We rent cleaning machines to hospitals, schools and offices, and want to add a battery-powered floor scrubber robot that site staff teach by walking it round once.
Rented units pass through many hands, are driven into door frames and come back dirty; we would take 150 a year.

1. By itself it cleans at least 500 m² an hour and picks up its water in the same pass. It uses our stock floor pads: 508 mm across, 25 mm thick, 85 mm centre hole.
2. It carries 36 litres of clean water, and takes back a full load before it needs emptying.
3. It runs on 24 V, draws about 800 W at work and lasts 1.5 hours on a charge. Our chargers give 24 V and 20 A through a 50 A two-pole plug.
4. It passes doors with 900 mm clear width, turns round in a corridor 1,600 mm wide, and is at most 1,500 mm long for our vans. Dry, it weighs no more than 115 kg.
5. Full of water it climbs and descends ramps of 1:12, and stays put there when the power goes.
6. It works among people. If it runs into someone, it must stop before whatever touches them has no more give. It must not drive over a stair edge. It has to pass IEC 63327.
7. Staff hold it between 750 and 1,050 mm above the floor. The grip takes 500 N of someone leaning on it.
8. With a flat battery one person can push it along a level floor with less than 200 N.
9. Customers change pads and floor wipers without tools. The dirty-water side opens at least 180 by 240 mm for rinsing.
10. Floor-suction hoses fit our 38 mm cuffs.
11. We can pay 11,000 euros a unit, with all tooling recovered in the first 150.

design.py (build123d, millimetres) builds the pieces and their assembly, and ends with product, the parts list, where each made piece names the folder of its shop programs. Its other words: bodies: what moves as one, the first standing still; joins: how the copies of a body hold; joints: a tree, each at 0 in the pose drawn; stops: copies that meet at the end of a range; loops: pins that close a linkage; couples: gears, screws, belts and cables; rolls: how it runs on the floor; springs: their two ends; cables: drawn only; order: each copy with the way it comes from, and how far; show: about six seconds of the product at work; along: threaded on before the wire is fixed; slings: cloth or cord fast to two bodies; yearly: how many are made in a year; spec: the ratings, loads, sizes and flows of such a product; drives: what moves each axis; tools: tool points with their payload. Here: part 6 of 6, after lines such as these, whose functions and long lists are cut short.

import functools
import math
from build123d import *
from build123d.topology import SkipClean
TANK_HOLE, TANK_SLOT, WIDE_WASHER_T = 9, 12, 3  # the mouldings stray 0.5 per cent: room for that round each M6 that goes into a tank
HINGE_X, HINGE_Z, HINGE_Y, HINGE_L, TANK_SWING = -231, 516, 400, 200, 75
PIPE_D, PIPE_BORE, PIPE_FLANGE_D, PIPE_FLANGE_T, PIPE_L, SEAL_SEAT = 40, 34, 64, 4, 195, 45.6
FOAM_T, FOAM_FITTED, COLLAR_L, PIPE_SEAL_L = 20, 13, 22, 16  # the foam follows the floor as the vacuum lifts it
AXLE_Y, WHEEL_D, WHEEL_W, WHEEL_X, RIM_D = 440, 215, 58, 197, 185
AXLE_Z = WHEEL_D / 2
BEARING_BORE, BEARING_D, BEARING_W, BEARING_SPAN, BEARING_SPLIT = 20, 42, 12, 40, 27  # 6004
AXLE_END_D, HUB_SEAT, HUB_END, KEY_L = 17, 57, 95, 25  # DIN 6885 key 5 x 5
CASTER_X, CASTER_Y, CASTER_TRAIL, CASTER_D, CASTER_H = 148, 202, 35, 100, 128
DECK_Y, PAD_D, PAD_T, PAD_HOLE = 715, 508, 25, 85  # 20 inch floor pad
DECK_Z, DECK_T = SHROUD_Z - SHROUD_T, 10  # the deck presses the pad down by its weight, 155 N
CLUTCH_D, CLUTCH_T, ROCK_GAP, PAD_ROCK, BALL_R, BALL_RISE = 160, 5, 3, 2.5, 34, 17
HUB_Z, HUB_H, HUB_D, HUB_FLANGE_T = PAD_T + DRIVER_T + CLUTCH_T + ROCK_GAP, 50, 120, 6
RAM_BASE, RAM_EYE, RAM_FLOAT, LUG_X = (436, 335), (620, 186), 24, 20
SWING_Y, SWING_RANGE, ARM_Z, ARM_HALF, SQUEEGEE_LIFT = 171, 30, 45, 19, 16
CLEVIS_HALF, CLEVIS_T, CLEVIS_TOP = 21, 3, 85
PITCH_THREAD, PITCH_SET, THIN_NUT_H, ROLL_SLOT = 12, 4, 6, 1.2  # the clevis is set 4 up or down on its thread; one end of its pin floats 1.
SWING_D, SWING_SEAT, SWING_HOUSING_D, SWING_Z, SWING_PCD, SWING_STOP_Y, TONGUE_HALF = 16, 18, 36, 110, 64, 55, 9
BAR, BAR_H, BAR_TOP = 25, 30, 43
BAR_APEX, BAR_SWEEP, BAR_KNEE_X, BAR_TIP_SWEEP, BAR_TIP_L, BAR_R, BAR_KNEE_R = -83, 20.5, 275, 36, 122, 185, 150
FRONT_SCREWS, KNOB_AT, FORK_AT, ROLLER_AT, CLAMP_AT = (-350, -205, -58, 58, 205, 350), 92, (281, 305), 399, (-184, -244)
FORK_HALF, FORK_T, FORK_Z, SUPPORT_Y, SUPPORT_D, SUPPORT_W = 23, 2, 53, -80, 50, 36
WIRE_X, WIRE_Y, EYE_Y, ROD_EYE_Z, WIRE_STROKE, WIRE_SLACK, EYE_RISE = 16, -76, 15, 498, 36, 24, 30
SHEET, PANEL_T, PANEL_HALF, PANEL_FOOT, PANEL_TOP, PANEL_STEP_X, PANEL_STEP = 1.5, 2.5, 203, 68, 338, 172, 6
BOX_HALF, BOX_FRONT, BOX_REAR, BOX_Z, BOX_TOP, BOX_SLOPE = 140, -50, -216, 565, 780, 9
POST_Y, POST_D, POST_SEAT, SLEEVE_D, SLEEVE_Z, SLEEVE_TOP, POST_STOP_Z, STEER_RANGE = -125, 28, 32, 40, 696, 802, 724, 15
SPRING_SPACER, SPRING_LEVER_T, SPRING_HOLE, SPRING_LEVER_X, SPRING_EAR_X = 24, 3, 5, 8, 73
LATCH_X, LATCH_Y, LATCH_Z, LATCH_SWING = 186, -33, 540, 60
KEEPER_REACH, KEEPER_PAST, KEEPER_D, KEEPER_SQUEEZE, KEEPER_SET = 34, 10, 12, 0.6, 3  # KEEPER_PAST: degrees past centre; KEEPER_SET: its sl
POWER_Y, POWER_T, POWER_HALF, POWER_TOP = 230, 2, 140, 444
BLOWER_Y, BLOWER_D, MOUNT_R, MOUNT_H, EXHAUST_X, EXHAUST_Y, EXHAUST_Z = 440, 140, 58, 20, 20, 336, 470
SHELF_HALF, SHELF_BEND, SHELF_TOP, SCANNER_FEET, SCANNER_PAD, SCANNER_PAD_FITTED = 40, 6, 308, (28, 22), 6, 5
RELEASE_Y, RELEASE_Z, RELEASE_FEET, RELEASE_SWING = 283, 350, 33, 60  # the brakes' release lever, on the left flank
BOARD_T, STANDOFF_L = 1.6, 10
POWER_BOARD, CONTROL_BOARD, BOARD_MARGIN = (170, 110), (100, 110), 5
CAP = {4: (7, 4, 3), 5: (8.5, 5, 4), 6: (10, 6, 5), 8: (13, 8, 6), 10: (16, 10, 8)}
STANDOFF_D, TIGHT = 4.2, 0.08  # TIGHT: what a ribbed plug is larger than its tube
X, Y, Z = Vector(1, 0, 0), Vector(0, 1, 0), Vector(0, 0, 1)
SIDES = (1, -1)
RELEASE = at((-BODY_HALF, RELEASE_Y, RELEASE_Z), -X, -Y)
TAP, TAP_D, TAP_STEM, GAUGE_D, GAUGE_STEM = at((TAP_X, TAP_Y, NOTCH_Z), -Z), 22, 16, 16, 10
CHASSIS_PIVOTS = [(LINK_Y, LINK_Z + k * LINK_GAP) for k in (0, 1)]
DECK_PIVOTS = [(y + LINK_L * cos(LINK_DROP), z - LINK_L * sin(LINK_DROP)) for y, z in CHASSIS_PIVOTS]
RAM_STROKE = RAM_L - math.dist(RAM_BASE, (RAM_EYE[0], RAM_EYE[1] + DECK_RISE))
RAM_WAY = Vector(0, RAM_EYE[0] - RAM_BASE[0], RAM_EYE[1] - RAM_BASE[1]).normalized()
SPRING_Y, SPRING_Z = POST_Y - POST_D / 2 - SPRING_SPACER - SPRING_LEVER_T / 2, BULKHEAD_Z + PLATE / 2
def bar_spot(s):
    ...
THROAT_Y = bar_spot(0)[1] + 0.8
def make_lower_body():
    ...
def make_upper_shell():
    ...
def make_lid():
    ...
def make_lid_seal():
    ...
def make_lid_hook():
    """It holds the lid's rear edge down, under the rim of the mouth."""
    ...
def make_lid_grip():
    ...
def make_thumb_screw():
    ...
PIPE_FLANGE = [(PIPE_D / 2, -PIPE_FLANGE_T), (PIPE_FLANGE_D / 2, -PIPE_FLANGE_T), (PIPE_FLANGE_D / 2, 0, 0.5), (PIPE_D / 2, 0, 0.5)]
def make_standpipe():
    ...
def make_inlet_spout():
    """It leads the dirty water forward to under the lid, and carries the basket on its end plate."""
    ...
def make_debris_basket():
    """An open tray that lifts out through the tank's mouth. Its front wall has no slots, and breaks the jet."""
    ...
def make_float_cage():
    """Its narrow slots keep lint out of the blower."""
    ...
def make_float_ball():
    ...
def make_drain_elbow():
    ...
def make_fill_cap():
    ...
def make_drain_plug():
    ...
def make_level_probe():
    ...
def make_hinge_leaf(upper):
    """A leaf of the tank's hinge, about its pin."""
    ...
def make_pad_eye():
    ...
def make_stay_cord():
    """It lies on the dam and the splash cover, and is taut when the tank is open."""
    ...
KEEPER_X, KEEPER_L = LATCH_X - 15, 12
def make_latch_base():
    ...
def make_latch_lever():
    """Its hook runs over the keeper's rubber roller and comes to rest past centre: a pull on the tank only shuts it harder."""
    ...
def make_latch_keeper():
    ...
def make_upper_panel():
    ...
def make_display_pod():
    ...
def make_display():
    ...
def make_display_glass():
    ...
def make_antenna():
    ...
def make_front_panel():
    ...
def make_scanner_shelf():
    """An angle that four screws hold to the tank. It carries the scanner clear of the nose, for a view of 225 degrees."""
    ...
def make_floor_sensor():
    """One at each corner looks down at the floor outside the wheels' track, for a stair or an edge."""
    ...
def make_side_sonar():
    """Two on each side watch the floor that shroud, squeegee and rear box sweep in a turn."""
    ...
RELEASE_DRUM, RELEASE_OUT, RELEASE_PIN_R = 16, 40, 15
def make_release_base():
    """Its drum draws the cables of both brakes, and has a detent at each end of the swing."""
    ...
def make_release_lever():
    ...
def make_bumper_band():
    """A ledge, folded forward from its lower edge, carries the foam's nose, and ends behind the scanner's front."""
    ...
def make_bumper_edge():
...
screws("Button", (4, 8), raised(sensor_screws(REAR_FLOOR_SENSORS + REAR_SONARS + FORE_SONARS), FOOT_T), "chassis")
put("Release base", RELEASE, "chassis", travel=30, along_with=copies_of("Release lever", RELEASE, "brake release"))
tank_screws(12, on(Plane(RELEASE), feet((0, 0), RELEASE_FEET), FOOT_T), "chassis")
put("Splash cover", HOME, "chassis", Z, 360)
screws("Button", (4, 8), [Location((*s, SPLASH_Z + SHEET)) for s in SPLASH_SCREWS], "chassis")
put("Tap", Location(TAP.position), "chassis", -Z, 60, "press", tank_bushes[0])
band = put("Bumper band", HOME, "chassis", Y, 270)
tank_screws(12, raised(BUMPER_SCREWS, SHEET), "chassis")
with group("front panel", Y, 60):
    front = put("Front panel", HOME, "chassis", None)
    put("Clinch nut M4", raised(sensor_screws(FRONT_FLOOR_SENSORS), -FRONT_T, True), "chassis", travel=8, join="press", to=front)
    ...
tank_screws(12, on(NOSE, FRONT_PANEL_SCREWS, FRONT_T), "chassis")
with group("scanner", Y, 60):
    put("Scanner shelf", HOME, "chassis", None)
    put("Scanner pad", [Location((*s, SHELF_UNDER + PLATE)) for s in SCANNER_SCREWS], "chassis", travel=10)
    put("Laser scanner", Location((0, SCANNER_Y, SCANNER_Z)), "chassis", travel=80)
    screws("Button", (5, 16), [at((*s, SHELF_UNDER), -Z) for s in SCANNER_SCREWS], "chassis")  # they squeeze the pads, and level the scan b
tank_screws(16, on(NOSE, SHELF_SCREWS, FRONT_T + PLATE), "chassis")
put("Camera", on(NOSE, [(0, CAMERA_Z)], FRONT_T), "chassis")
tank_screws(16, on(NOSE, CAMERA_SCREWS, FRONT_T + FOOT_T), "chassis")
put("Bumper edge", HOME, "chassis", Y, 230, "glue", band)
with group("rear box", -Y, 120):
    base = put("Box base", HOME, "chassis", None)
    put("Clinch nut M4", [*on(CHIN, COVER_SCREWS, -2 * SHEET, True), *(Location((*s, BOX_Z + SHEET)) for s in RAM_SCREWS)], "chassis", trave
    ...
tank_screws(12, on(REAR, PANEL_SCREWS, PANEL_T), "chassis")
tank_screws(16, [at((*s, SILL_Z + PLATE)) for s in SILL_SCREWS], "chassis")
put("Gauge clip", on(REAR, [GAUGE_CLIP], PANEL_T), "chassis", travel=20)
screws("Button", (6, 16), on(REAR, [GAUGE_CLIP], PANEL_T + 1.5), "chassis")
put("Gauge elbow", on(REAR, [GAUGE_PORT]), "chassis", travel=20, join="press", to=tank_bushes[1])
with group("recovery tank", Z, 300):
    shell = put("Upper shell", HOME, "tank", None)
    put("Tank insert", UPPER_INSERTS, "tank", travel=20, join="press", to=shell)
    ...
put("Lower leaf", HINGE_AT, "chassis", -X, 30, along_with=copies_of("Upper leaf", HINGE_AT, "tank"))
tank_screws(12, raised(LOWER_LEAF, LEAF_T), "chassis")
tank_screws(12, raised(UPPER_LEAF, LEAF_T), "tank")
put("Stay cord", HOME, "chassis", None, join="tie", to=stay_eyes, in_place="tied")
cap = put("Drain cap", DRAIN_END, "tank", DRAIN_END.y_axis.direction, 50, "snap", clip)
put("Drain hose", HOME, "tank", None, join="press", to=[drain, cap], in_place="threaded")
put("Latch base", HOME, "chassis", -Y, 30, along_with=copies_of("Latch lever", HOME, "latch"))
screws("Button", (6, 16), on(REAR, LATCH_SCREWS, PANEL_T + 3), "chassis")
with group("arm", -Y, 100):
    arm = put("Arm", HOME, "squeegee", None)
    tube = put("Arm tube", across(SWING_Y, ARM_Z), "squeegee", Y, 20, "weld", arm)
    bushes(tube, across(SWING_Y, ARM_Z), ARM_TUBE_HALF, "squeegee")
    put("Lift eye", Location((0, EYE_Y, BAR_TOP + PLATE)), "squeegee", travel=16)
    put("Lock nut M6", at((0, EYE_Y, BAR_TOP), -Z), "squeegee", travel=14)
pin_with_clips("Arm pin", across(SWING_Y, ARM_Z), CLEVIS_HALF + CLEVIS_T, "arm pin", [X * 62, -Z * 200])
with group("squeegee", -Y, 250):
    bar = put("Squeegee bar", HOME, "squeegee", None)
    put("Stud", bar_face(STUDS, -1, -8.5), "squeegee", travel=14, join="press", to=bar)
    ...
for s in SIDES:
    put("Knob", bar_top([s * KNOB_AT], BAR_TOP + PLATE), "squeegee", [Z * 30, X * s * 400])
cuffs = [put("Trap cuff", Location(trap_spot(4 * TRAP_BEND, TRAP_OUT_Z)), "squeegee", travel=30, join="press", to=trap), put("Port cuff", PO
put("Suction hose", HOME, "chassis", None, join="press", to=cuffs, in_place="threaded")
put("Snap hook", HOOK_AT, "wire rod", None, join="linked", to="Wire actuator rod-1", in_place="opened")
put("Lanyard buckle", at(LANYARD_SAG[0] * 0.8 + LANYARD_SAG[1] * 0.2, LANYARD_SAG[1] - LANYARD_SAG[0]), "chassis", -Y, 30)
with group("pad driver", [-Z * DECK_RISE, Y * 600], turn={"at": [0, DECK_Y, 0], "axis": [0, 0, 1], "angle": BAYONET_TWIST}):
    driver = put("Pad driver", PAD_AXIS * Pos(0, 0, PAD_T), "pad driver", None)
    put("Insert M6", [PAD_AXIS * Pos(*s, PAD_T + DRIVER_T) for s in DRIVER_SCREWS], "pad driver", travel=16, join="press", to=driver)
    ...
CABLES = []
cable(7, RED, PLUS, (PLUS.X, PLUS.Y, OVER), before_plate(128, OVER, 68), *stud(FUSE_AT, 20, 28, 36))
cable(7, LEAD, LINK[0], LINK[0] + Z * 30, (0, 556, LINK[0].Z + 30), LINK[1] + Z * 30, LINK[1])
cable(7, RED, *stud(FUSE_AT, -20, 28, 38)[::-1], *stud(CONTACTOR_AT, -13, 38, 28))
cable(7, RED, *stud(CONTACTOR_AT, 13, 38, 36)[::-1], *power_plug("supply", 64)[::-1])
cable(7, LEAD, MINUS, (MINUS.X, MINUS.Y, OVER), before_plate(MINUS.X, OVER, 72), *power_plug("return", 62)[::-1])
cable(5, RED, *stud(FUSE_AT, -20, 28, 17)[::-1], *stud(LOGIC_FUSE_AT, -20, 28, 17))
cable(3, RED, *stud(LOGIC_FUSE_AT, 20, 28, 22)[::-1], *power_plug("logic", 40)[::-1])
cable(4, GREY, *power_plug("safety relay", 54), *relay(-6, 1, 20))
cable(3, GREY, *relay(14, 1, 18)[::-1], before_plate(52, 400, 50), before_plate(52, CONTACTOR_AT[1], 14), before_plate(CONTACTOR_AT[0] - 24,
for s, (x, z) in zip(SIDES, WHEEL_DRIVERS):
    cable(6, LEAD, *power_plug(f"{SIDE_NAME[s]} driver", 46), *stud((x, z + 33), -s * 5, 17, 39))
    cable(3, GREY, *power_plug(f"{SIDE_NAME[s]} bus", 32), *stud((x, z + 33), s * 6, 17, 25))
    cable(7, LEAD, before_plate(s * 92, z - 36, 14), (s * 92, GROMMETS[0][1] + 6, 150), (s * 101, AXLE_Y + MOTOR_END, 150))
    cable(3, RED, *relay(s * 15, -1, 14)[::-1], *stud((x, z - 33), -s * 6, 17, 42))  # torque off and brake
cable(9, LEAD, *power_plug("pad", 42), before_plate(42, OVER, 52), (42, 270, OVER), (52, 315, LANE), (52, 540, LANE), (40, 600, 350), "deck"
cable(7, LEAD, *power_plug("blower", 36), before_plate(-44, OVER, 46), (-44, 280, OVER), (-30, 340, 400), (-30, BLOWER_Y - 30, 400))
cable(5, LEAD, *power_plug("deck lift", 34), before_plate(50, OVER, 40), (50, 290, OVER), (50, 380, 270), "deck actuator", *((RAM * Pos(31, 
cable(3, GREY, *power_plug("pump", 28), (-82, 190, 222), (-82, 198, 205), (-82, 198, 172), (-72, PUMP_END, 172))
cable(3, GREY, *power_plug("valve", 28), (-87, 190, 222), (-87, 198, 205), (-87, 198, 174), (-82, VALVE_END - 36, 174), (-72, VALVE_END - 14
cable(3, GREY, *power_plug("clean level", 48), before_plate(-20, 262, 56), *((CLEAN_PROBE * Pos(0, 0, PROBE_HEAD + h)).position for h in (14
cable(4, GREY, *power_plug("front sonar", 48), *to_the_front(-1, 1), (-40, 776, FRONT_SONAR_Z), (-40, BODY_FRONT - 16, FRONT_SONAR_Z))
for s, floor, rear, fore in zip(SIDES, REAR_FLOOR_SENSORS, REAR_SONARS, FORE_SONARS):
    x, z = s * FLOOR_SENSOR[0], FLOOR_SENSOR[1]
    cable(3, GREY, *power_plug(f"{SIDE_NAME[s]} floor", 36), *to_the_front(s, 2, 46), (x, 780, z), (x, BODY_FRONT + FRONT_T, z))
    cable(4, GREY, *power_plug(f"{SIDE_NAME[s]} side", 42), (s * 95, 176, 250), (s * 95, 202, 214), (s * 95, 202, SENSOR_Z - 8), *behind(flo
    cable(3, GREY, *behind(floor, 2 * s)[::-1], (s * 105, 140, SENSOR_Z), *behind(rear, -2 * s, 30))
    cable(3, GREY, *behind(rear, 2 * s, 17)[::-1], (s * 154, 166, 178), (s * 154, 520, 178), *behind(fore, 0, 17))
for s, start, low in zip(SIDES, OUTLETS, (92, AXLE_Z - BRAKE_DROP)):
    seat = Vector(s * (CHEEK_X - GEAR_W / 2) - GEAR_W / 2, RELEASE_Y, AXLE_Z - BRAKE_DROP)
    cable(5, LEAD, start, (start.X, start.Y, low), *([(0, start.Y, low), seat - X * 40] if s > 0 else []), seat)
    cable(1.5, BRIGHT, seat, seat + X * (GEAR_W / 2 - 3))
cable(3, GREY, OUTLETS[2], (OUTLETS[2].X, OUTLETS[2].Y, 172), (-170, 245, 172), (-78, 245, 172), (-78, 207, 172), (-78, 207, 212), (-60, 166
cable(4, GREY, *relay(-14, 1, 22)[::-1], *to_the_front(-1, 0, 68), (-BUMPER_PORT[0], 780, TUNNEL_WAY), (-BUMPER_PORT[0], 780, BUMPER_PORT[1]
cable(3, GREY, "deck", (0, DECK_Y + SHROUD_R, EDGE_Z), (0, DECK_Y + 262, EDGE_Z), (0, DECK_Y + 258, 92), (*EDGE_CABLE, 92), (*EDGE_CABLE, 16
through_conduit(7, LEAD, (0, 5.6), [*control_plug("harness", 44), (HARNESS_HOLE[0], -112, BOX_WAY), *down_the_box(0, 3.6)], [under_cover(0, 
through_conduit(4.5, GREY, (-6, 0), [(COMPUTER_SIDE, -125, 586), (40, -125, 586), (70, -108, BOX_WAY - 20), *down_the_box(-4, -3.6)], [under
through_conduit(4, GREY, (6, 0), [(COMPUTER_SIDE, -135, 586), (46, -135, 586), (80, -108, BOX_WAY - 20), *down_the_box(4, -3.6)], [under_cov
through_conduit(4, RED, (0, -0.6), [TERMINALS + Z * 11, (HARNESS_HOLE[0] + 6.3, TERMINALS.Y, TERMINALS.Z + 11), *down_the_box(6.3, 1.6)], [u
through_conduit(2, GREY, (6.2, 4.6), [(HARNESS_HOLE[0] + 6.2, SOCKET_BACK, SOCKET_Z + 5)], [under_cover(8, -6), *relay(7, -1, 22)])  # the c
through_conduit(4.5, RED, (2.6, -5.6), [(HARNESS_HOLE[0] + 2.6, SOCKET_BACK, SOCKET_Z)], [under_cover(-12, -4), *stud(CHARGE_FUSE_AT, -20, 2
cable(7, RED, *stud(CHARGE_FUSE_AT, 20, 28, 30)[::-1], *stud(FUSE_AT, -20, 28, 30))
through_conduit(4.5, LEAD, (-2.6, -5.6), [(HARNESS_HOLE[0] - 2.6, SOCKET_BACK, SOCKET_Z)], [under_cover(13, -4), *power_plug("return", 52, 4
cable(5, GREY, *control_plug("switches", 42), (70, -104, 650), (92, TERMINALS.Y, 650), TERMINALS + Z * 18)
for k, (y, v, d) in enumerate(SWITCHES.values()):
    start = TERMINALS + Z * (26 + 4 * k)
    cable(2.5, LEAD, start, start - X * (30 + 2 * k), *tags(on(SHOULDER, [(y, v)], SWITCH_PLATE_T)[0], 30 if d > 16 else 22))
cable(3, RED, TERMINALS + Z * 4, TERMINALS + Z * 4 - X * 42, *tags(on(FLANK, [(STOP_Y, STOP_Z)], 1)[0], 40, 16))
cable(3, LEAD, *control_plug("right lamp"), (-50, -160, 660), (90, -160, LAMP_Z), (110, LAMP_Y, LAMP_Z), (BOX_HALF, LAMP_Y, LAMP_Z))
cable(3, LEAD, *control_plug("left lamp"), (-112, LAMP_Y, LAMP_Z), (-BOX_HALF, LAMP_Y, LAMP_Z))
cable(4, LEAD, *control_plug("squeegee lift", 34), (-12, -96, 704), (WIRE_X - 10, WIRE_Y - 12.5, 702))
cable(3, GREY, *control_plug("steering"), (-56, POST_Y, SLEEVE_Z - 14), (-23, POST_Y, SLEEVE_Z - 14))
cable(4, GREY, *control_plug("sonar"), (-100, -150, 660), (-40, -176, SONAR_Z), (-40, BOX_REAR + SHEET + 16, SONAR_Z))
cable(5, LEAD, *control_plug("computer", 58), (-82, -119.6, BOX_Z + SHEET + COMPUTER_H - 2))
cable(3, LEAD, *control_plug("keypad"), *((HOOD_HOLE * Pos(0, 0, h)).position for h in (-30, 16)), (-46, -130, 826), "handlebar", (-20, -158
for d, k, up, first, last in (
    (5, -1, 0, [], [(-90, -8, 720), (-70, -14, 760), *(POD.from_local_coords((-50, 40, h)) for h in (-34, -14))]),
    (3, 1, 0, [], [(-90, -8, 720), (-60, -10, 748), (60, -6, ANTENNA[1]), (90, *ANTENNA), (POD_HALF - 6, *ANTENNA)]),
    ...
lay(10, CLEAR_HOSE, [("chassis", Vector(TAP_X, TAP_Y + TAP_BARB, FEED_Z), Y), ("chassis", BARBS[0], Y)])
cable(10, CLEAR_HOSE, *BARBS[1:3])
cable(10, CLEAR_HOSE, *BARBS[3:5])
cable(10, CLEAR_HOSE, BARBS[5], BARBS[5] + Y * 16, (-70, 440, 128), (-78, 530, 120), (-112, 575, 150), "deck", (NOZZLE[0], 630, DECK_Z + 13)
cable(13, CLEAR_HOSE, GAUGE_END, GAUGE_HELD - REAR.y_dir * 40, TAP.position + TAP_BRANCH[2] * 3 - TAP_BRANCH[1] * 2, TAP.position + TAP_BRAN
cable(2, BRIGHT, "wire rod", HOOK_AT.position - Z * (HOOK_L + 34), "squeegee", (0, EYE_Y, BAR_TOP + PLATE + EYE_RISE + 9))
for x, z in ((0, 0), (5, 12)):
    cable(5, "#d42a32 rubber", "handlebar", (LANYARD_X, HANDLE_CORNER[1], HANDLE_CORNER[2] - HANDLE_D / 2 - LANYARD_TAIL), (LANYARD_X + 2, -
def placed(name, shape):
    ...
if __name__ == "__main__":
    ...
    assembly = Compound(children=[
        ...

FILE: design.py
        *placed("Axle", make_axle()),  # Axle
        *placed("Bearing outer", make_tube(BEARING_D, BEARING_SPLIT + 0.6, BEARING_W)),  # Bearing outer
        *placed("Bearing inner", make_tube(BEARING_SPLIT, BEARING_BORE, BEARING_W)),  # Bearing inner
        *placed("Key 5", make_key(5, KEY_L)),  # Key 5
        *placed("Tyre", make_tyre()),  # Tyre
        *placed("Wheel rim", make_wheel_rim()),  # Wheel rim
        *placed("Wheel washer", make_tube(24, 6.4, 2)),  # Wheel washer
        *placed("Cap M6x16", make_screw("ISO4762", 6, 16)),  # Cap M6x16
        *placed("Caster fork", make_caster_fork()),  # Caster fork
        *placed("Caster hub", make_caster_hub()),  # Caster hub
        *placed("Caster tyre", make_caster_tyre()),  # Caster tyre
        *placed("Caster top", make_caster_top()),  # Caster top
        *placed("Lock nut M12", make_lock_nut(12, 18, 10.8, 14)),  # Lock nut M12
        *placed("Swing housing", make_swing_housing()),  # Swing housing
        *placed("Bush 16", make_bush(SWING_D, SWING_SEAT, 12, 24)),  # Bush 16
        *placed("Clevis", make_clevis()),  # Clevis
        *placed("Swing pin", make_swing_pin()),  # Swing pin
        *placed("Thin nut M12", make_thin_nut(PITCH_THREAD, 18)),  # Thin nut M12
        *placed("Strainer", make_feed_unit("Strainer")),  # Strainer
        *placed("Washer M4", make_tube(9, 4.3, 0.8)),  # Washer M4
        *placed("Button M4x8", make_screw("ISO7380", 4, 8)),  # Button M4x8
        *placed("Pump", make_feed_unit("Pump")),  # Pump
        *placed("Solenoid valve", make_feed_unit("Solenoid valve")),  # Solenoid valve
        *placed("Power plate", make_power_plate()),  # Power plate
        *placed("Clinch nut M4", make_clinch_nut(4)),  # Clinch nut M4
        *placed("Standoff", make_tube(STANDOFF_D, 3, STANDOFF_L)),  # Standoff
        *placed("Board post", make_dowel(7, STANDOFF_L - POWER_T)),  # Board post
        *placed("Power board", make_board(POWER_BOARD)),  # Power board
        *placed("Button M3x6", make_screw("ISO7380", 3, 6)),  # Button M3x6
        *placed("Wheel driver", make_wheel_driver()),  # Wheel driver
        *placed("Contactor", make_contactor()),  # Contactor
        *placed("Fuse holder", make_fuse_holder()),  # Fuse holder
        *placed("Charge fuse", make_fuse_holder()),  # Charge fuse
        *placed("Logic fuse", make_fuse_holder()),  # Logic fuse
        *placed("Safety relay", make_safety_relay()),  # Safety relay
        *placed("Splash cover", make_splash_cover()),  # Splash cover
        *placed("Button M6x12", make_screw("ISO7380", 6, 12)),  # Button M6x12
        *placed("Battery mat", make_battery_mat()),  # Battery mat
        *placed("Battery", make_battery()),  # Battery
        *placed("Pole boot", make_pole_boot()),  # Pole boot
        *placed("Battery strap", make_battery_strap()),  # Battery strap
        *placed("Battery pad", make_battery_pad()),  # Battery pad
        *placed("Lower body", make_lower_body()),  # Lower body
        *placed("Tank insert", make_tank_insert()),  # Tank insert
        *placed("Fill cap", make_fill_cap()),  # Fill cap
        *placed("Drain plug", make_drain_plug()),  # Drain plug
        *placed("Level probe", make_level_probe()),  # Level probe
        *placed("Tank bush 22", make_tank_bush(TAP_D, TAP_STEM)),  # Tank bush 22
        *placed("Tank bush 16", make_tank_bush(GAUGE_D, GAUGE_STEM)),  # Tank bush 16
        *placed("Pad eye", make_pad_eye()),  # Pad eye
        *placed("Button M6x16", make_screw("ISO7380", 6, 16)),  # Button M6x16
        *placed("Wide washer", make_tube(17, 6.4, WIDE_WASHER_T)),  # Wide washer
        *placed("Flange screw M6x12", make_flange_screw(12)),  # Flange screw M6x12
        *placed("Flange screw M6x16", make_flange_screw(16)),  # Flange screw M6x16
        *placed("Side sonar", make_side_sonar()),  # Side sonar
        *placed("Release base", make_release_base()),  # Release base
        *placed("Release lever", make_release_lever()),  # Release lever
        *placed("Tap", make_tap()),  # Tap
        *placed("Bumper band", make_bumper_band()),  # Bumper band
        *placed("Bumper edge", make_bumper_edge()),  # Bumper edge
        *placed("Front panel", make_front_panel()),  # Front panel
        *placed("Scanner shelf", make_scanner_shelf()),  # Scanner shelf
        *placed("Floor sensor", make_floor_sensor()),  # Floor sensor
        *placed("Sonar", make_sonar()),  # Sonar
        *placed("Laser scanner", make_scanner()),  # Laser scanner
        *placed("Scanner pad", make_tube(12, 5.3, SCANNER_PAD)),  # Scanner pad
        *placed("Button M5x16", make_screw("ISO7380", 5, 16)),  # Button M5x16
        *placed("Button M5x10", make_screw("ISO7380", 5, 10)),  # Button M5x10
        *placed("Grommet 22", make_grommet(22, SHEET)),  # Grommet 22
        *placed("Camera", make_camera()),  # Camera
        *placed("Box base", make_box_base()),  # Box base
        *placed("Right box side", make_box_side(1)),  # Right box side
        *placed("Left box side", make_box_side(-1)),  # Left box side
        *placed("Clinch nut M3", make_clinch_nut(3)),  # Clinch nut M3
        *placed("Box spine", make_box_spine()),  # Box spine
        *placed("Post bulkhead", make_post_bulkhead()),  # Post bulkhead
        *placed("Box hood", make_box_hood()),  # Box hood
        *placed("Post sleeve", make_post_sleeve()),  # Post sleeve
        *placed("Box bracket", make_box_bracket()),  # Box bracket
        *placed("Gusset", make_gusset()),  # Gusset
        *placed("Lower panel", make_lower_panel()),  # Lower panel
        *placed("Panel rail", make_panel_rail()),  # Panel rail
        *placed("Sill plate", make_sill_plate()),  # Sill plate
        *placed("Panel rib", make_panel_rib()),  # Panel rib
        *placed("Clinch nut M5", make_clinch_nut(5)),  # Clinch nut M5
        *placed("Grommet 10", make_grommet(10, SHEET)),  # Grommet 10
        *placed("Bush 28", make_bush(POST_D, POST_SEAT, 15, 39)),  # Bush 28
        *placed("Control board", make_board(CONTROL_BOARD)),  # Control board
        *placed("Post collar", make_post_collar()),  # Post collar
        *placed("Crossbar", make_crossbar()),  # Crossbar
        *placed("Crossbar cap", make_crossbar_cap()),  # Crossbar cap
        *placed("Post", make_post()),  # Post
        *placed("Right horn", make_horn(1)),  # Right horn
        *placed("Left horn", make_horn(-1)),  # Left horn
        *placed("Handlebar", make_handlebar()),  # Handlebar
        *placed("Tube plug", make_tube_plug()),  # Tube plug
        *placed("Switch housing", make_switch_housing()),  # Switch housing
        *placed("Insert M4", make_insert(4, 8)),  # Insert M4
        *placed("Keypad", make_keypad()),  # Keypad
        *placed("Cap M4x50", make_screw("ISO4762", 4, 50)),  # Cap M4x50
        *placed("Lanyard loop", make_lanyard_loop()),  # Lanyard loop
        *placed("Stop spacer", make_tube(CAP[10][0], 10.2, SPRING_SPACER)),  # Stop spacer
        *placed("Spring lever", make_spring_lever()),  # Spring lever
        *placed("Cap M10x45", make_screw("ISO4762", 10, 45)),  # Cap M10x45
        *placed("Centring spring", make_centring_spring()),  # Centring spring
        *placed("Magnet screw", make_magnet_screw()),  # Magnet screw
        *placed("Steering sensor", make_steering_sensor()),  # Steering sensor
        *placed("Cap M4x10", make_screw("ISO4762", 4, 10)),  # Cap M4x10
        *placed("Wire actuator rod", make_wire_actuator_rod()),  # Wire actuator rod
        *placed("Wire actuator", make_wire_actuator()),  # Wire actuator
        *placed("Terminal block", make_terminal_block()),  # Terminal block
        *placed("Amber lamp", make_lamp()),  # Amber lamp
        *placed("Cover catch", make_cover_catch()),  # Cover catch
        *placed("Switch plate", make_switch_plate()),  # Switch plate
        *placed("Yellow button", make_button(square=True)),  # Yellow button
        *placed("Ring nut 16", make_ring_nut(16)),  # Ring nut 16
        *placed("Green lamp", make_button(dome=5)),  # Green lamp
        *placed("Red button", make_button()),  # Red button
        *placed("Reset button", make_button()),  # Reset button
        *placed("Key switch", make_key_switch()),  # Key switch
        *placed("Ring nut 22", make_ring_nut(22)),  # Ring nut 22
        *placed("Tether switch", make_tether_switch()),  # Tether switch
        *placed("Stop plate", make_tube(56, 22.3, 1)),  # Stop plate
        *placed("Stop button", make_stop_button()),  # Stop button
        *placed("Hose ring", make_eye(8, 30, 13, 12)),  # Hose ring
        *placed("Computer", make_computer()),  # Computer
        *placed("Box cover", make_box_cover()),  # Box cover
        *placed("Cover tongue", make_cover_tongue()),  # Cover tongue
        *placed("Charge socket", make_charge_socket()),  # Charge socket
        *placed("Button M3x10", make_screw("ISO7380", 3, 10)),  # Button M3x10
        *placed("Grommet 28", make_grommet(28, PANEL_T, 2.3)),  # Grommet 28
        *placed("Conduit", make_conduit()),  # Conduit
        *placed("Suction elbow", make_suction_elbow()),  # Suction elbow
        *placed("Button M4x10", make_screw("ISO7380", 4, 10)),  # Button M4x10
        *placed("Hose clip", make_hose_clip()),  # Hose clip
        *placed("Gauge clip", make_gauge_clip()),  # Gauge clip
        *placed("Gauge elbow", make_gauge_elbow()),  # Gauge elbow
        *placed("Upper shell", make_upper_shell()),  # Upper shell
        *placed("Pipe flange", make_turned(PIPE_FLANGE)),  # Pipe flange
        *placed("Standpipe", make_standpipe()),  # Standpipe
        *placed("Drain elbow", make_drain_elbow()),  # Drain elbow
        *placed("Inlet spout", make_inlet_spout()),  # Inlet spout
        *placed("Debris basket", make_debris_basket()),  # Debris basket
        *placed("Pipe seal", make_tube(PIPE_D + 6, PIPE_D - 1.2, PIPE_SEAL_L)),  # Pipe seal
        *placed("Float cage", make_float_cage()),  # Float cage
        *placed("Float ball", make_float_ball()),  # Float ball
        *placed("Cap M4x55", make_screw("ISO4762", 4, 55)),  # Cap M4x55
        *placed("Lock nut M4", make_lock_nut(4, 7, 3.2, 5)),  # Lock nut M4
        *placed("Lid", make_lid()),  # Lid
        *placed("Lid seal", make_lid_seal()),  # Lid seal
        *placed("Lid hook", make_lid_hook()),  # Lid hook
        *placed("Lid grip", make_lid_grip()),  # Lid grip
        *placed("Sealing washer", make_tube(14, 6.2, 2)),  # Sealing washer
        *placed("Thumb screw", make_thumb_screw()),  # Thumb screw
        *placed("Upper panel", make_upper_panel()),  # Upper panel
        *placed("Display pod", make_display_pod()),  # Display pod
        *placed("Antenna", make_antenna()),  # Antenna
        *placed("Ring nut 10", make_ring_nut(10)),  # Ring nut 10
        *placed("Display glass", make_display_glass()),  # Display glass
        *placed("Display", make_display()),  # Display
        *placed("Latch keeper", make_latch_keeper()),  # Latch keeper

        *placed("Keeper roller", make_tube(KEEPER_D, 4.1, KEEPER_L)),  # Keeper roller
        *placed("Drain clip", make_drain_clip()),  # Drain clip
        *placed("Upper leaf", make_hinge_leaf(1)),  # Upper leaf
        *placed("Lower leaf", make_hinge_leaf(0)),  # Lower leaf
        *placed("Stay cord", make_stay_cord()),  # Stay cord
        *placed("Drain cap", make_drain_cap()),  # Drain cap
        *placed("Drain hose", make_drain_hose()),  # Drain hose
        *placed("Hose clamp", make_hose_clamp()),  # Hose clamp
        *placed("Latch lever", make_latch_lever()),  # Latch lever
        *placed("Latch base", make_latch_base()),  # Latch base
        *placed("Arm", make_arm()),  # Arm
        *placed("Arm tube", make_turned(ARM_TUBE)),  # Arm tube
        *placed("Lift eye", make_eye(12, EYE_RISE, 7, 4)),  # Lift eye
        *placed("Lock nut M6", make_lock_nut(6, 10, 5.2, 7)),  # Lock nut M6
        *placed("Squeegee bar", make_squeegee_bar()),  # Squeegee bar
        *placed("Stud", make_dowel(6, 16)),  # Stud
        *placed("Band stud", make_band_stud()),  # Band stud
        *placed("End seal", make_end_seal()),  # End seal
        *placed("Front blade", make_front_blade()),  # Front blade
        *placed("Front band", make_front_band()),  # Front band
        *placed("Blade screw", make_blade_screw()),  # Blade screw
        *placed("Rear blade", make_rear_blade()),  # Rear blade
        *placed("Rear band", make_rear_band()),  # Rear band
        *placed("Toggle latch", make_toggle_latch()),  # Toggle latch
        *placed("Blade guard", make_blade_guard()),  # Blade guard
        *placed("Spacer 10", make_tube(12, 6.4, 10)),  # Spacer 10
        *placed("Spacer 12", make_tube(12, 6.4, 12)),  # Spacer 12
        *placed("Right fork", make_support_fork(1)),  # Right fork
        *placed("Right end bracket", make_end_bracket(1)),  # Right end bracket
        *placed("Cap M6x30", make_screw("ISO4762", 6, 30)),  # Cap M6x30
        *placed("Roller sleeve", make_tube(10, 6.4, 14)),  # Roller sleeve
        *placed("Guide roller", make_turned(ROLLER)),  # Guide roller
        *placed("Support wheel", make_support_wheel()),  # Support wheel
        *placed("Wheel sleeve", make_tube(8, 6.2, 42)),  # Wheel sleeve
        *placed("Button M6x55", make_screw("ISO7380", 6, 55)),  # Button M6x55
        *placed("Left fork", make_support_fork(-1)),  # Left fork
        *placed("Left end bracket", make_end_bracket(-1)),  # Left end bracket
        *placed("Outlet", make_outlet()),  # Outlet
        *placed("Cap M5x55", make_screw("ISO4762", 5, 55)),  # Cap M5x55
        *placed("Trap", make_trap()),  # Trap
        *placed("Knob", make_knob()),  # Knob
        *placed("Trap cuff", make_cuff(CUFF_L)),  # Trap cuff
        *placed("Port cuff", make_cuff(PORT_CUFF_L)),  # Port cuff
        *placed("Suction hose", make_suction_hose()),  # Suction hose
        *placed("Snap hook", make_snap_hook()),  # Snap hook
        *placed("Lanyard buckle", make_tube(8, 5, 12)),  # Lanyard buckle
    ])


def hinge(name, on_body, moves, point, axis, **more):
    return {"name": name, "type": "hinge", "on": on_body, "moves": moves, "at": list(point), "axis": list(axis), **more}


def slide(name, on_body, moves, point, axis, travel, back=0):
    return {"name": name, "type": "slide", "on": on_body, "moves": moves, "at": list(point), "axis": list(axis), "range": [-back, travel]}


SQUEEGEE_ROLL = round(math.degrees(ROLL_SLOT / (2 * CLEVIS_HALF + CLEVIS_T)), 1)
JOINTS = [
    *(hinge(f"{n} wheel", "chassis", f"{n} wheel", (s * WHEEL_X, AXLE_Y, AXLE_Z), -X) for s, n in SIDE_NAME.items()),
    *(hinge(f"{n} caster swivel", "chassis", f"{n} caster", (s * CASTER_X, CASTER_Y, CASTER_H - 14), Z) for s, n in SIDE_NAME.items()),
    *(hinge(f"{n} caster wheel", f"{n} caster", f"{n} caster wheel", (s * CASTER_X, CASTER_Y - CASTER_TRAIL, CASTER_D / 2), -X) for s, n in SIDE_NAME.items()),
    hinge("deck actuator pivot", "chassis", "deck actuator", (0, *RAM_BASE), X),
    slide("deck lift", "deck actuator", "deck actuator rod", Vector(0, *RAM_BASE) + RAM_WAY * 120, -RAM_WAY, round(RAM_STROKE, 1), RAM_FLOAT / 2),
    hinge("lower link", "chassis", "lower link", (0, *CHASSIS_PIVOTS[0]), X),
    hinge("upper link", "chassis", "upper link", (0, *CHASSIS_PIVOTS[1]), X),
    hinge("deck pivot", "lower link", "deck", (0, *DECK_PIVOTS[0]), X),
    hinge("pad", "deck", "pad", (0, DECK_Y, DECK_Z), Z),
    {"name": "pad gimbal", "type": "ball", "on": "pad", "moves": "pad driver", "at": [0, DECK_Y, HUB_Z + BALL_RISE], "axis": [0, 0, 1], "range": {"tilt": [-PAD_ROCK, PAD_ROCK], "lean": [-PAD_ROCK, PAD_ROCK], "turn": [-1, 1]}, "after": {"deck lift": 10}, "slack": True},  # the driver hangs loose on its lugs, and lies as the floor does
    hinge("squeegee swing", "chassis", "clevis", (0, SWING_Y, SWING_Z + 30), Z, range=[-SWING_RANGE, SWING_RANGE]),
    hinge("squeegee roll", "clevis", "arm pin", (CLEVIS_HALF + CLEVIS_T / 2, SWING_Y, ARM_Z), Y, range=[-SQUEEGEE_ROLL, SQUEEGEE_ROLL], after={"squeegee lift": WIRE_STROKE}, slack=True),  # the pin's left end floats in its slot, and the squeegee lies as the floor does
    hinge("squeegee arm", "arm pin", "squeegee", (0, SWING_Y, ARM_Z), -X, range=[-SQUEEGEE_LIFT * WIRE_SLACK / WIRE_STROKE, SQUEEGEE_LIFT]),
    slide("squeegee lift", "chassis", "wire rod", (WIRE_X, WIRE_Y, BOX_Z + 20), Z, WIRE_STROKE, WIRE_SLACK),
    *(hinge(f"{n} roller", "squeegee", f"{n} roller", (*bar_spot(s * ROLLER_AT), END_Z + 10), Z) for s, n in SIDE_NAME.items()),
    *(hinge(f"{n} support wheel", "squeegee", f"{n} support wheel", (s * BAR_KNEE_X, SUPPORT_Y, SUPPORT_D / 2), -X) for s, n in SIDE_NAME.items()),
    hinge("steering", "chassis", "handlebar", (0, POST_Y, SLEEVE_TOP - 8), Z, range=[-STEER_RANGE, STEER_RANGE]),
    hinge("brake release", "chassis", "brake release", (RELEASE * Pos(0, 0, RELEASE_DRUM + 3)).position, X, range=[0, RELEASE_SWING], holds_by=["Release lever-1", "Release base-1"]),
    hinge("latch", "chassis", "latch", (LATCH_X, LATCH_Y, LATCH_Z), X, range=[0, LATCH_SWING], holds_by=["Latch lever-1", "Keeper roller-1"]),
    hinge("tank", "chassis", "tank", (HINGE_X, HINGE_Y, HINGE_Z), -Y, range=[0, TANK_SWING], after={"latch": LATCH_SWING}, holds_by="hand"),  # lifted by hand; open, it lies past centre and hangs in the stay cord
]

product = {
    "name": "Autonomous floor scrubber",
    "yearly": 150,
    "pieces": PIECES,
    "bodies": BODIES,
    "joins": JOINS,
    "joints": JOINTS,
    "loops": [
        {"between": ["upper link", "deck"], "at": [0, *DECK_PIVOTS[1]], "axis": [1, 0, 0]},
        {"between": ["deck actuator rod", "deck"], "at": [0, *RAM_EYE], "axis": [1, 0, 0]},  # at work the rod is right out and the pin floats in the middle of its slot
    ],
    "couples": [{"follows": "squeegee arm", "drive": "squeegee lift", "ratio": SQUEEGEE_LIFT / WIRE_STROKE, "cable": True}],  # at work the rod is right out, and the slack wire lets the squeegee swing and sink
    "stops": [
        *({"joint": "squeegee swing", "at": s * SWING_RANGE, "between": ["Clevis-1", "Swing stop-1"]} for s in SIDES),
        *({"joint": "steering", "at": s * STEER_RANGE, "between": [steer_stop, "Post sleeve-1"]} for s in SIDES),
        {"joint": "tank", "at": 0, "between": ["Upper shell-1", "Lower body-1"]},
        {"joint": "latch", "at": LATCH_SWING, "between": ["Latch lever-1", "Latch base-1"]},
        *({"joint": "brake release", "at": angle, "between": ["Release lever-1", "Release base-1"]} for angle in (0, RELEASE_SWING)),
    ],
    "springs": [{"copy": name, "from": ["handlebar", [s * (SPRING_LEVER_X + SPRING_HOLE / 2), SPRING_Y, SPRING_Z]], "to": ["chassis", [s * (SPRING_EAR_X - SPRING_HOLE / 2), SPRING_Y, SPRING_Z]]} for s, name in zip(SIDES, centring)],
    "slings": [
        ["Stay cord-1", "chassis", "tank"],
        ["Suction hose-1", "chassis", "squeegee"],  # a hose that bends with the squeegee and is never taut
    ],
    "drives": [
        *({"joint": f"{n} wheel", "by": [f"Wheel gearmotor-{k + 1}", f"Hollow shaft-{k + 1}"], "rated": 8, "peak": 20, "speed": 600, "brake": True} for k, n in enumerate(SIDE_NAME.values())),
        {"joint": "pad", "by": ["Pad gearmotor-1", "Pad shaft-1"], "rated": 18, "peak": 45, "speed": 1080},
        {"joint": "deck lift", "by": ["Deck actuator-1", "Deck actuator rod-1"], "rated": 750, "peak": 1000, "speed": 10, "brake": True},
        {"joint": "squeegee lift", "by": ["Wire actuator-1", "Wire actuator rod-1"], "rated": 200, "peak": 300, "speed": 15, "brake": True},
    ],
    "tools": [{"on": "Lower body-1", "at": [0, 420, 385], "payload_kg": 36}],  # the clean tank, filled to its mouth
    "rolls": {"along": [0, 1, 0], "wheels": [[f"{n} {w}", f"{tyre}-{k + 1}"] for k, n in enumerate(SIDE_NAME.values()) for w, tyre in (("wheel", "Tyre"), ("caster wheel", "Caster tyre"), ("support wheel", "Support wheel"))]},

    "cables": CABLES,
    "order": ORDER,
    "show": [
        {"move": {"deck lift": round(RAM_STROKE, 1), "squeegee lift": WIRE_STROKE}, "seconds": 1},
        {"move": {"roll": 200, "steering": 12}, "seconds": 1},
        {"move": {"deck lift": 0, "squeegee lift": 0, "steering": 0}, "seconds": 1},
        {"move": {"roll": 700, "pad": 1440, "squeegee swing": 15}, "seconds": 1.5, "steady": True},
        {"move": {"roll": 1200, "pad": 2880, "squeegee swing": -15}, "seconds": 1.5, "steady": True},
        {"move": {"roll": 1400, "pad": 3600, "squeegee swing": 0}, "seconds": 0.8},
    ],
    "spec": {
        "grams": 97000,
        "volts": 24,
        "watts": 800,
        "run_hours": 1.5,
        "flows": [{"of": "air", "bar": 0.1, "in": [0, THROAT_Y, BAR_TOP - 10], "out": [EXHAUST_X, EXHAUST_Y, EXHAUST_FOOT + 6], "bore": 12}],
    },
}
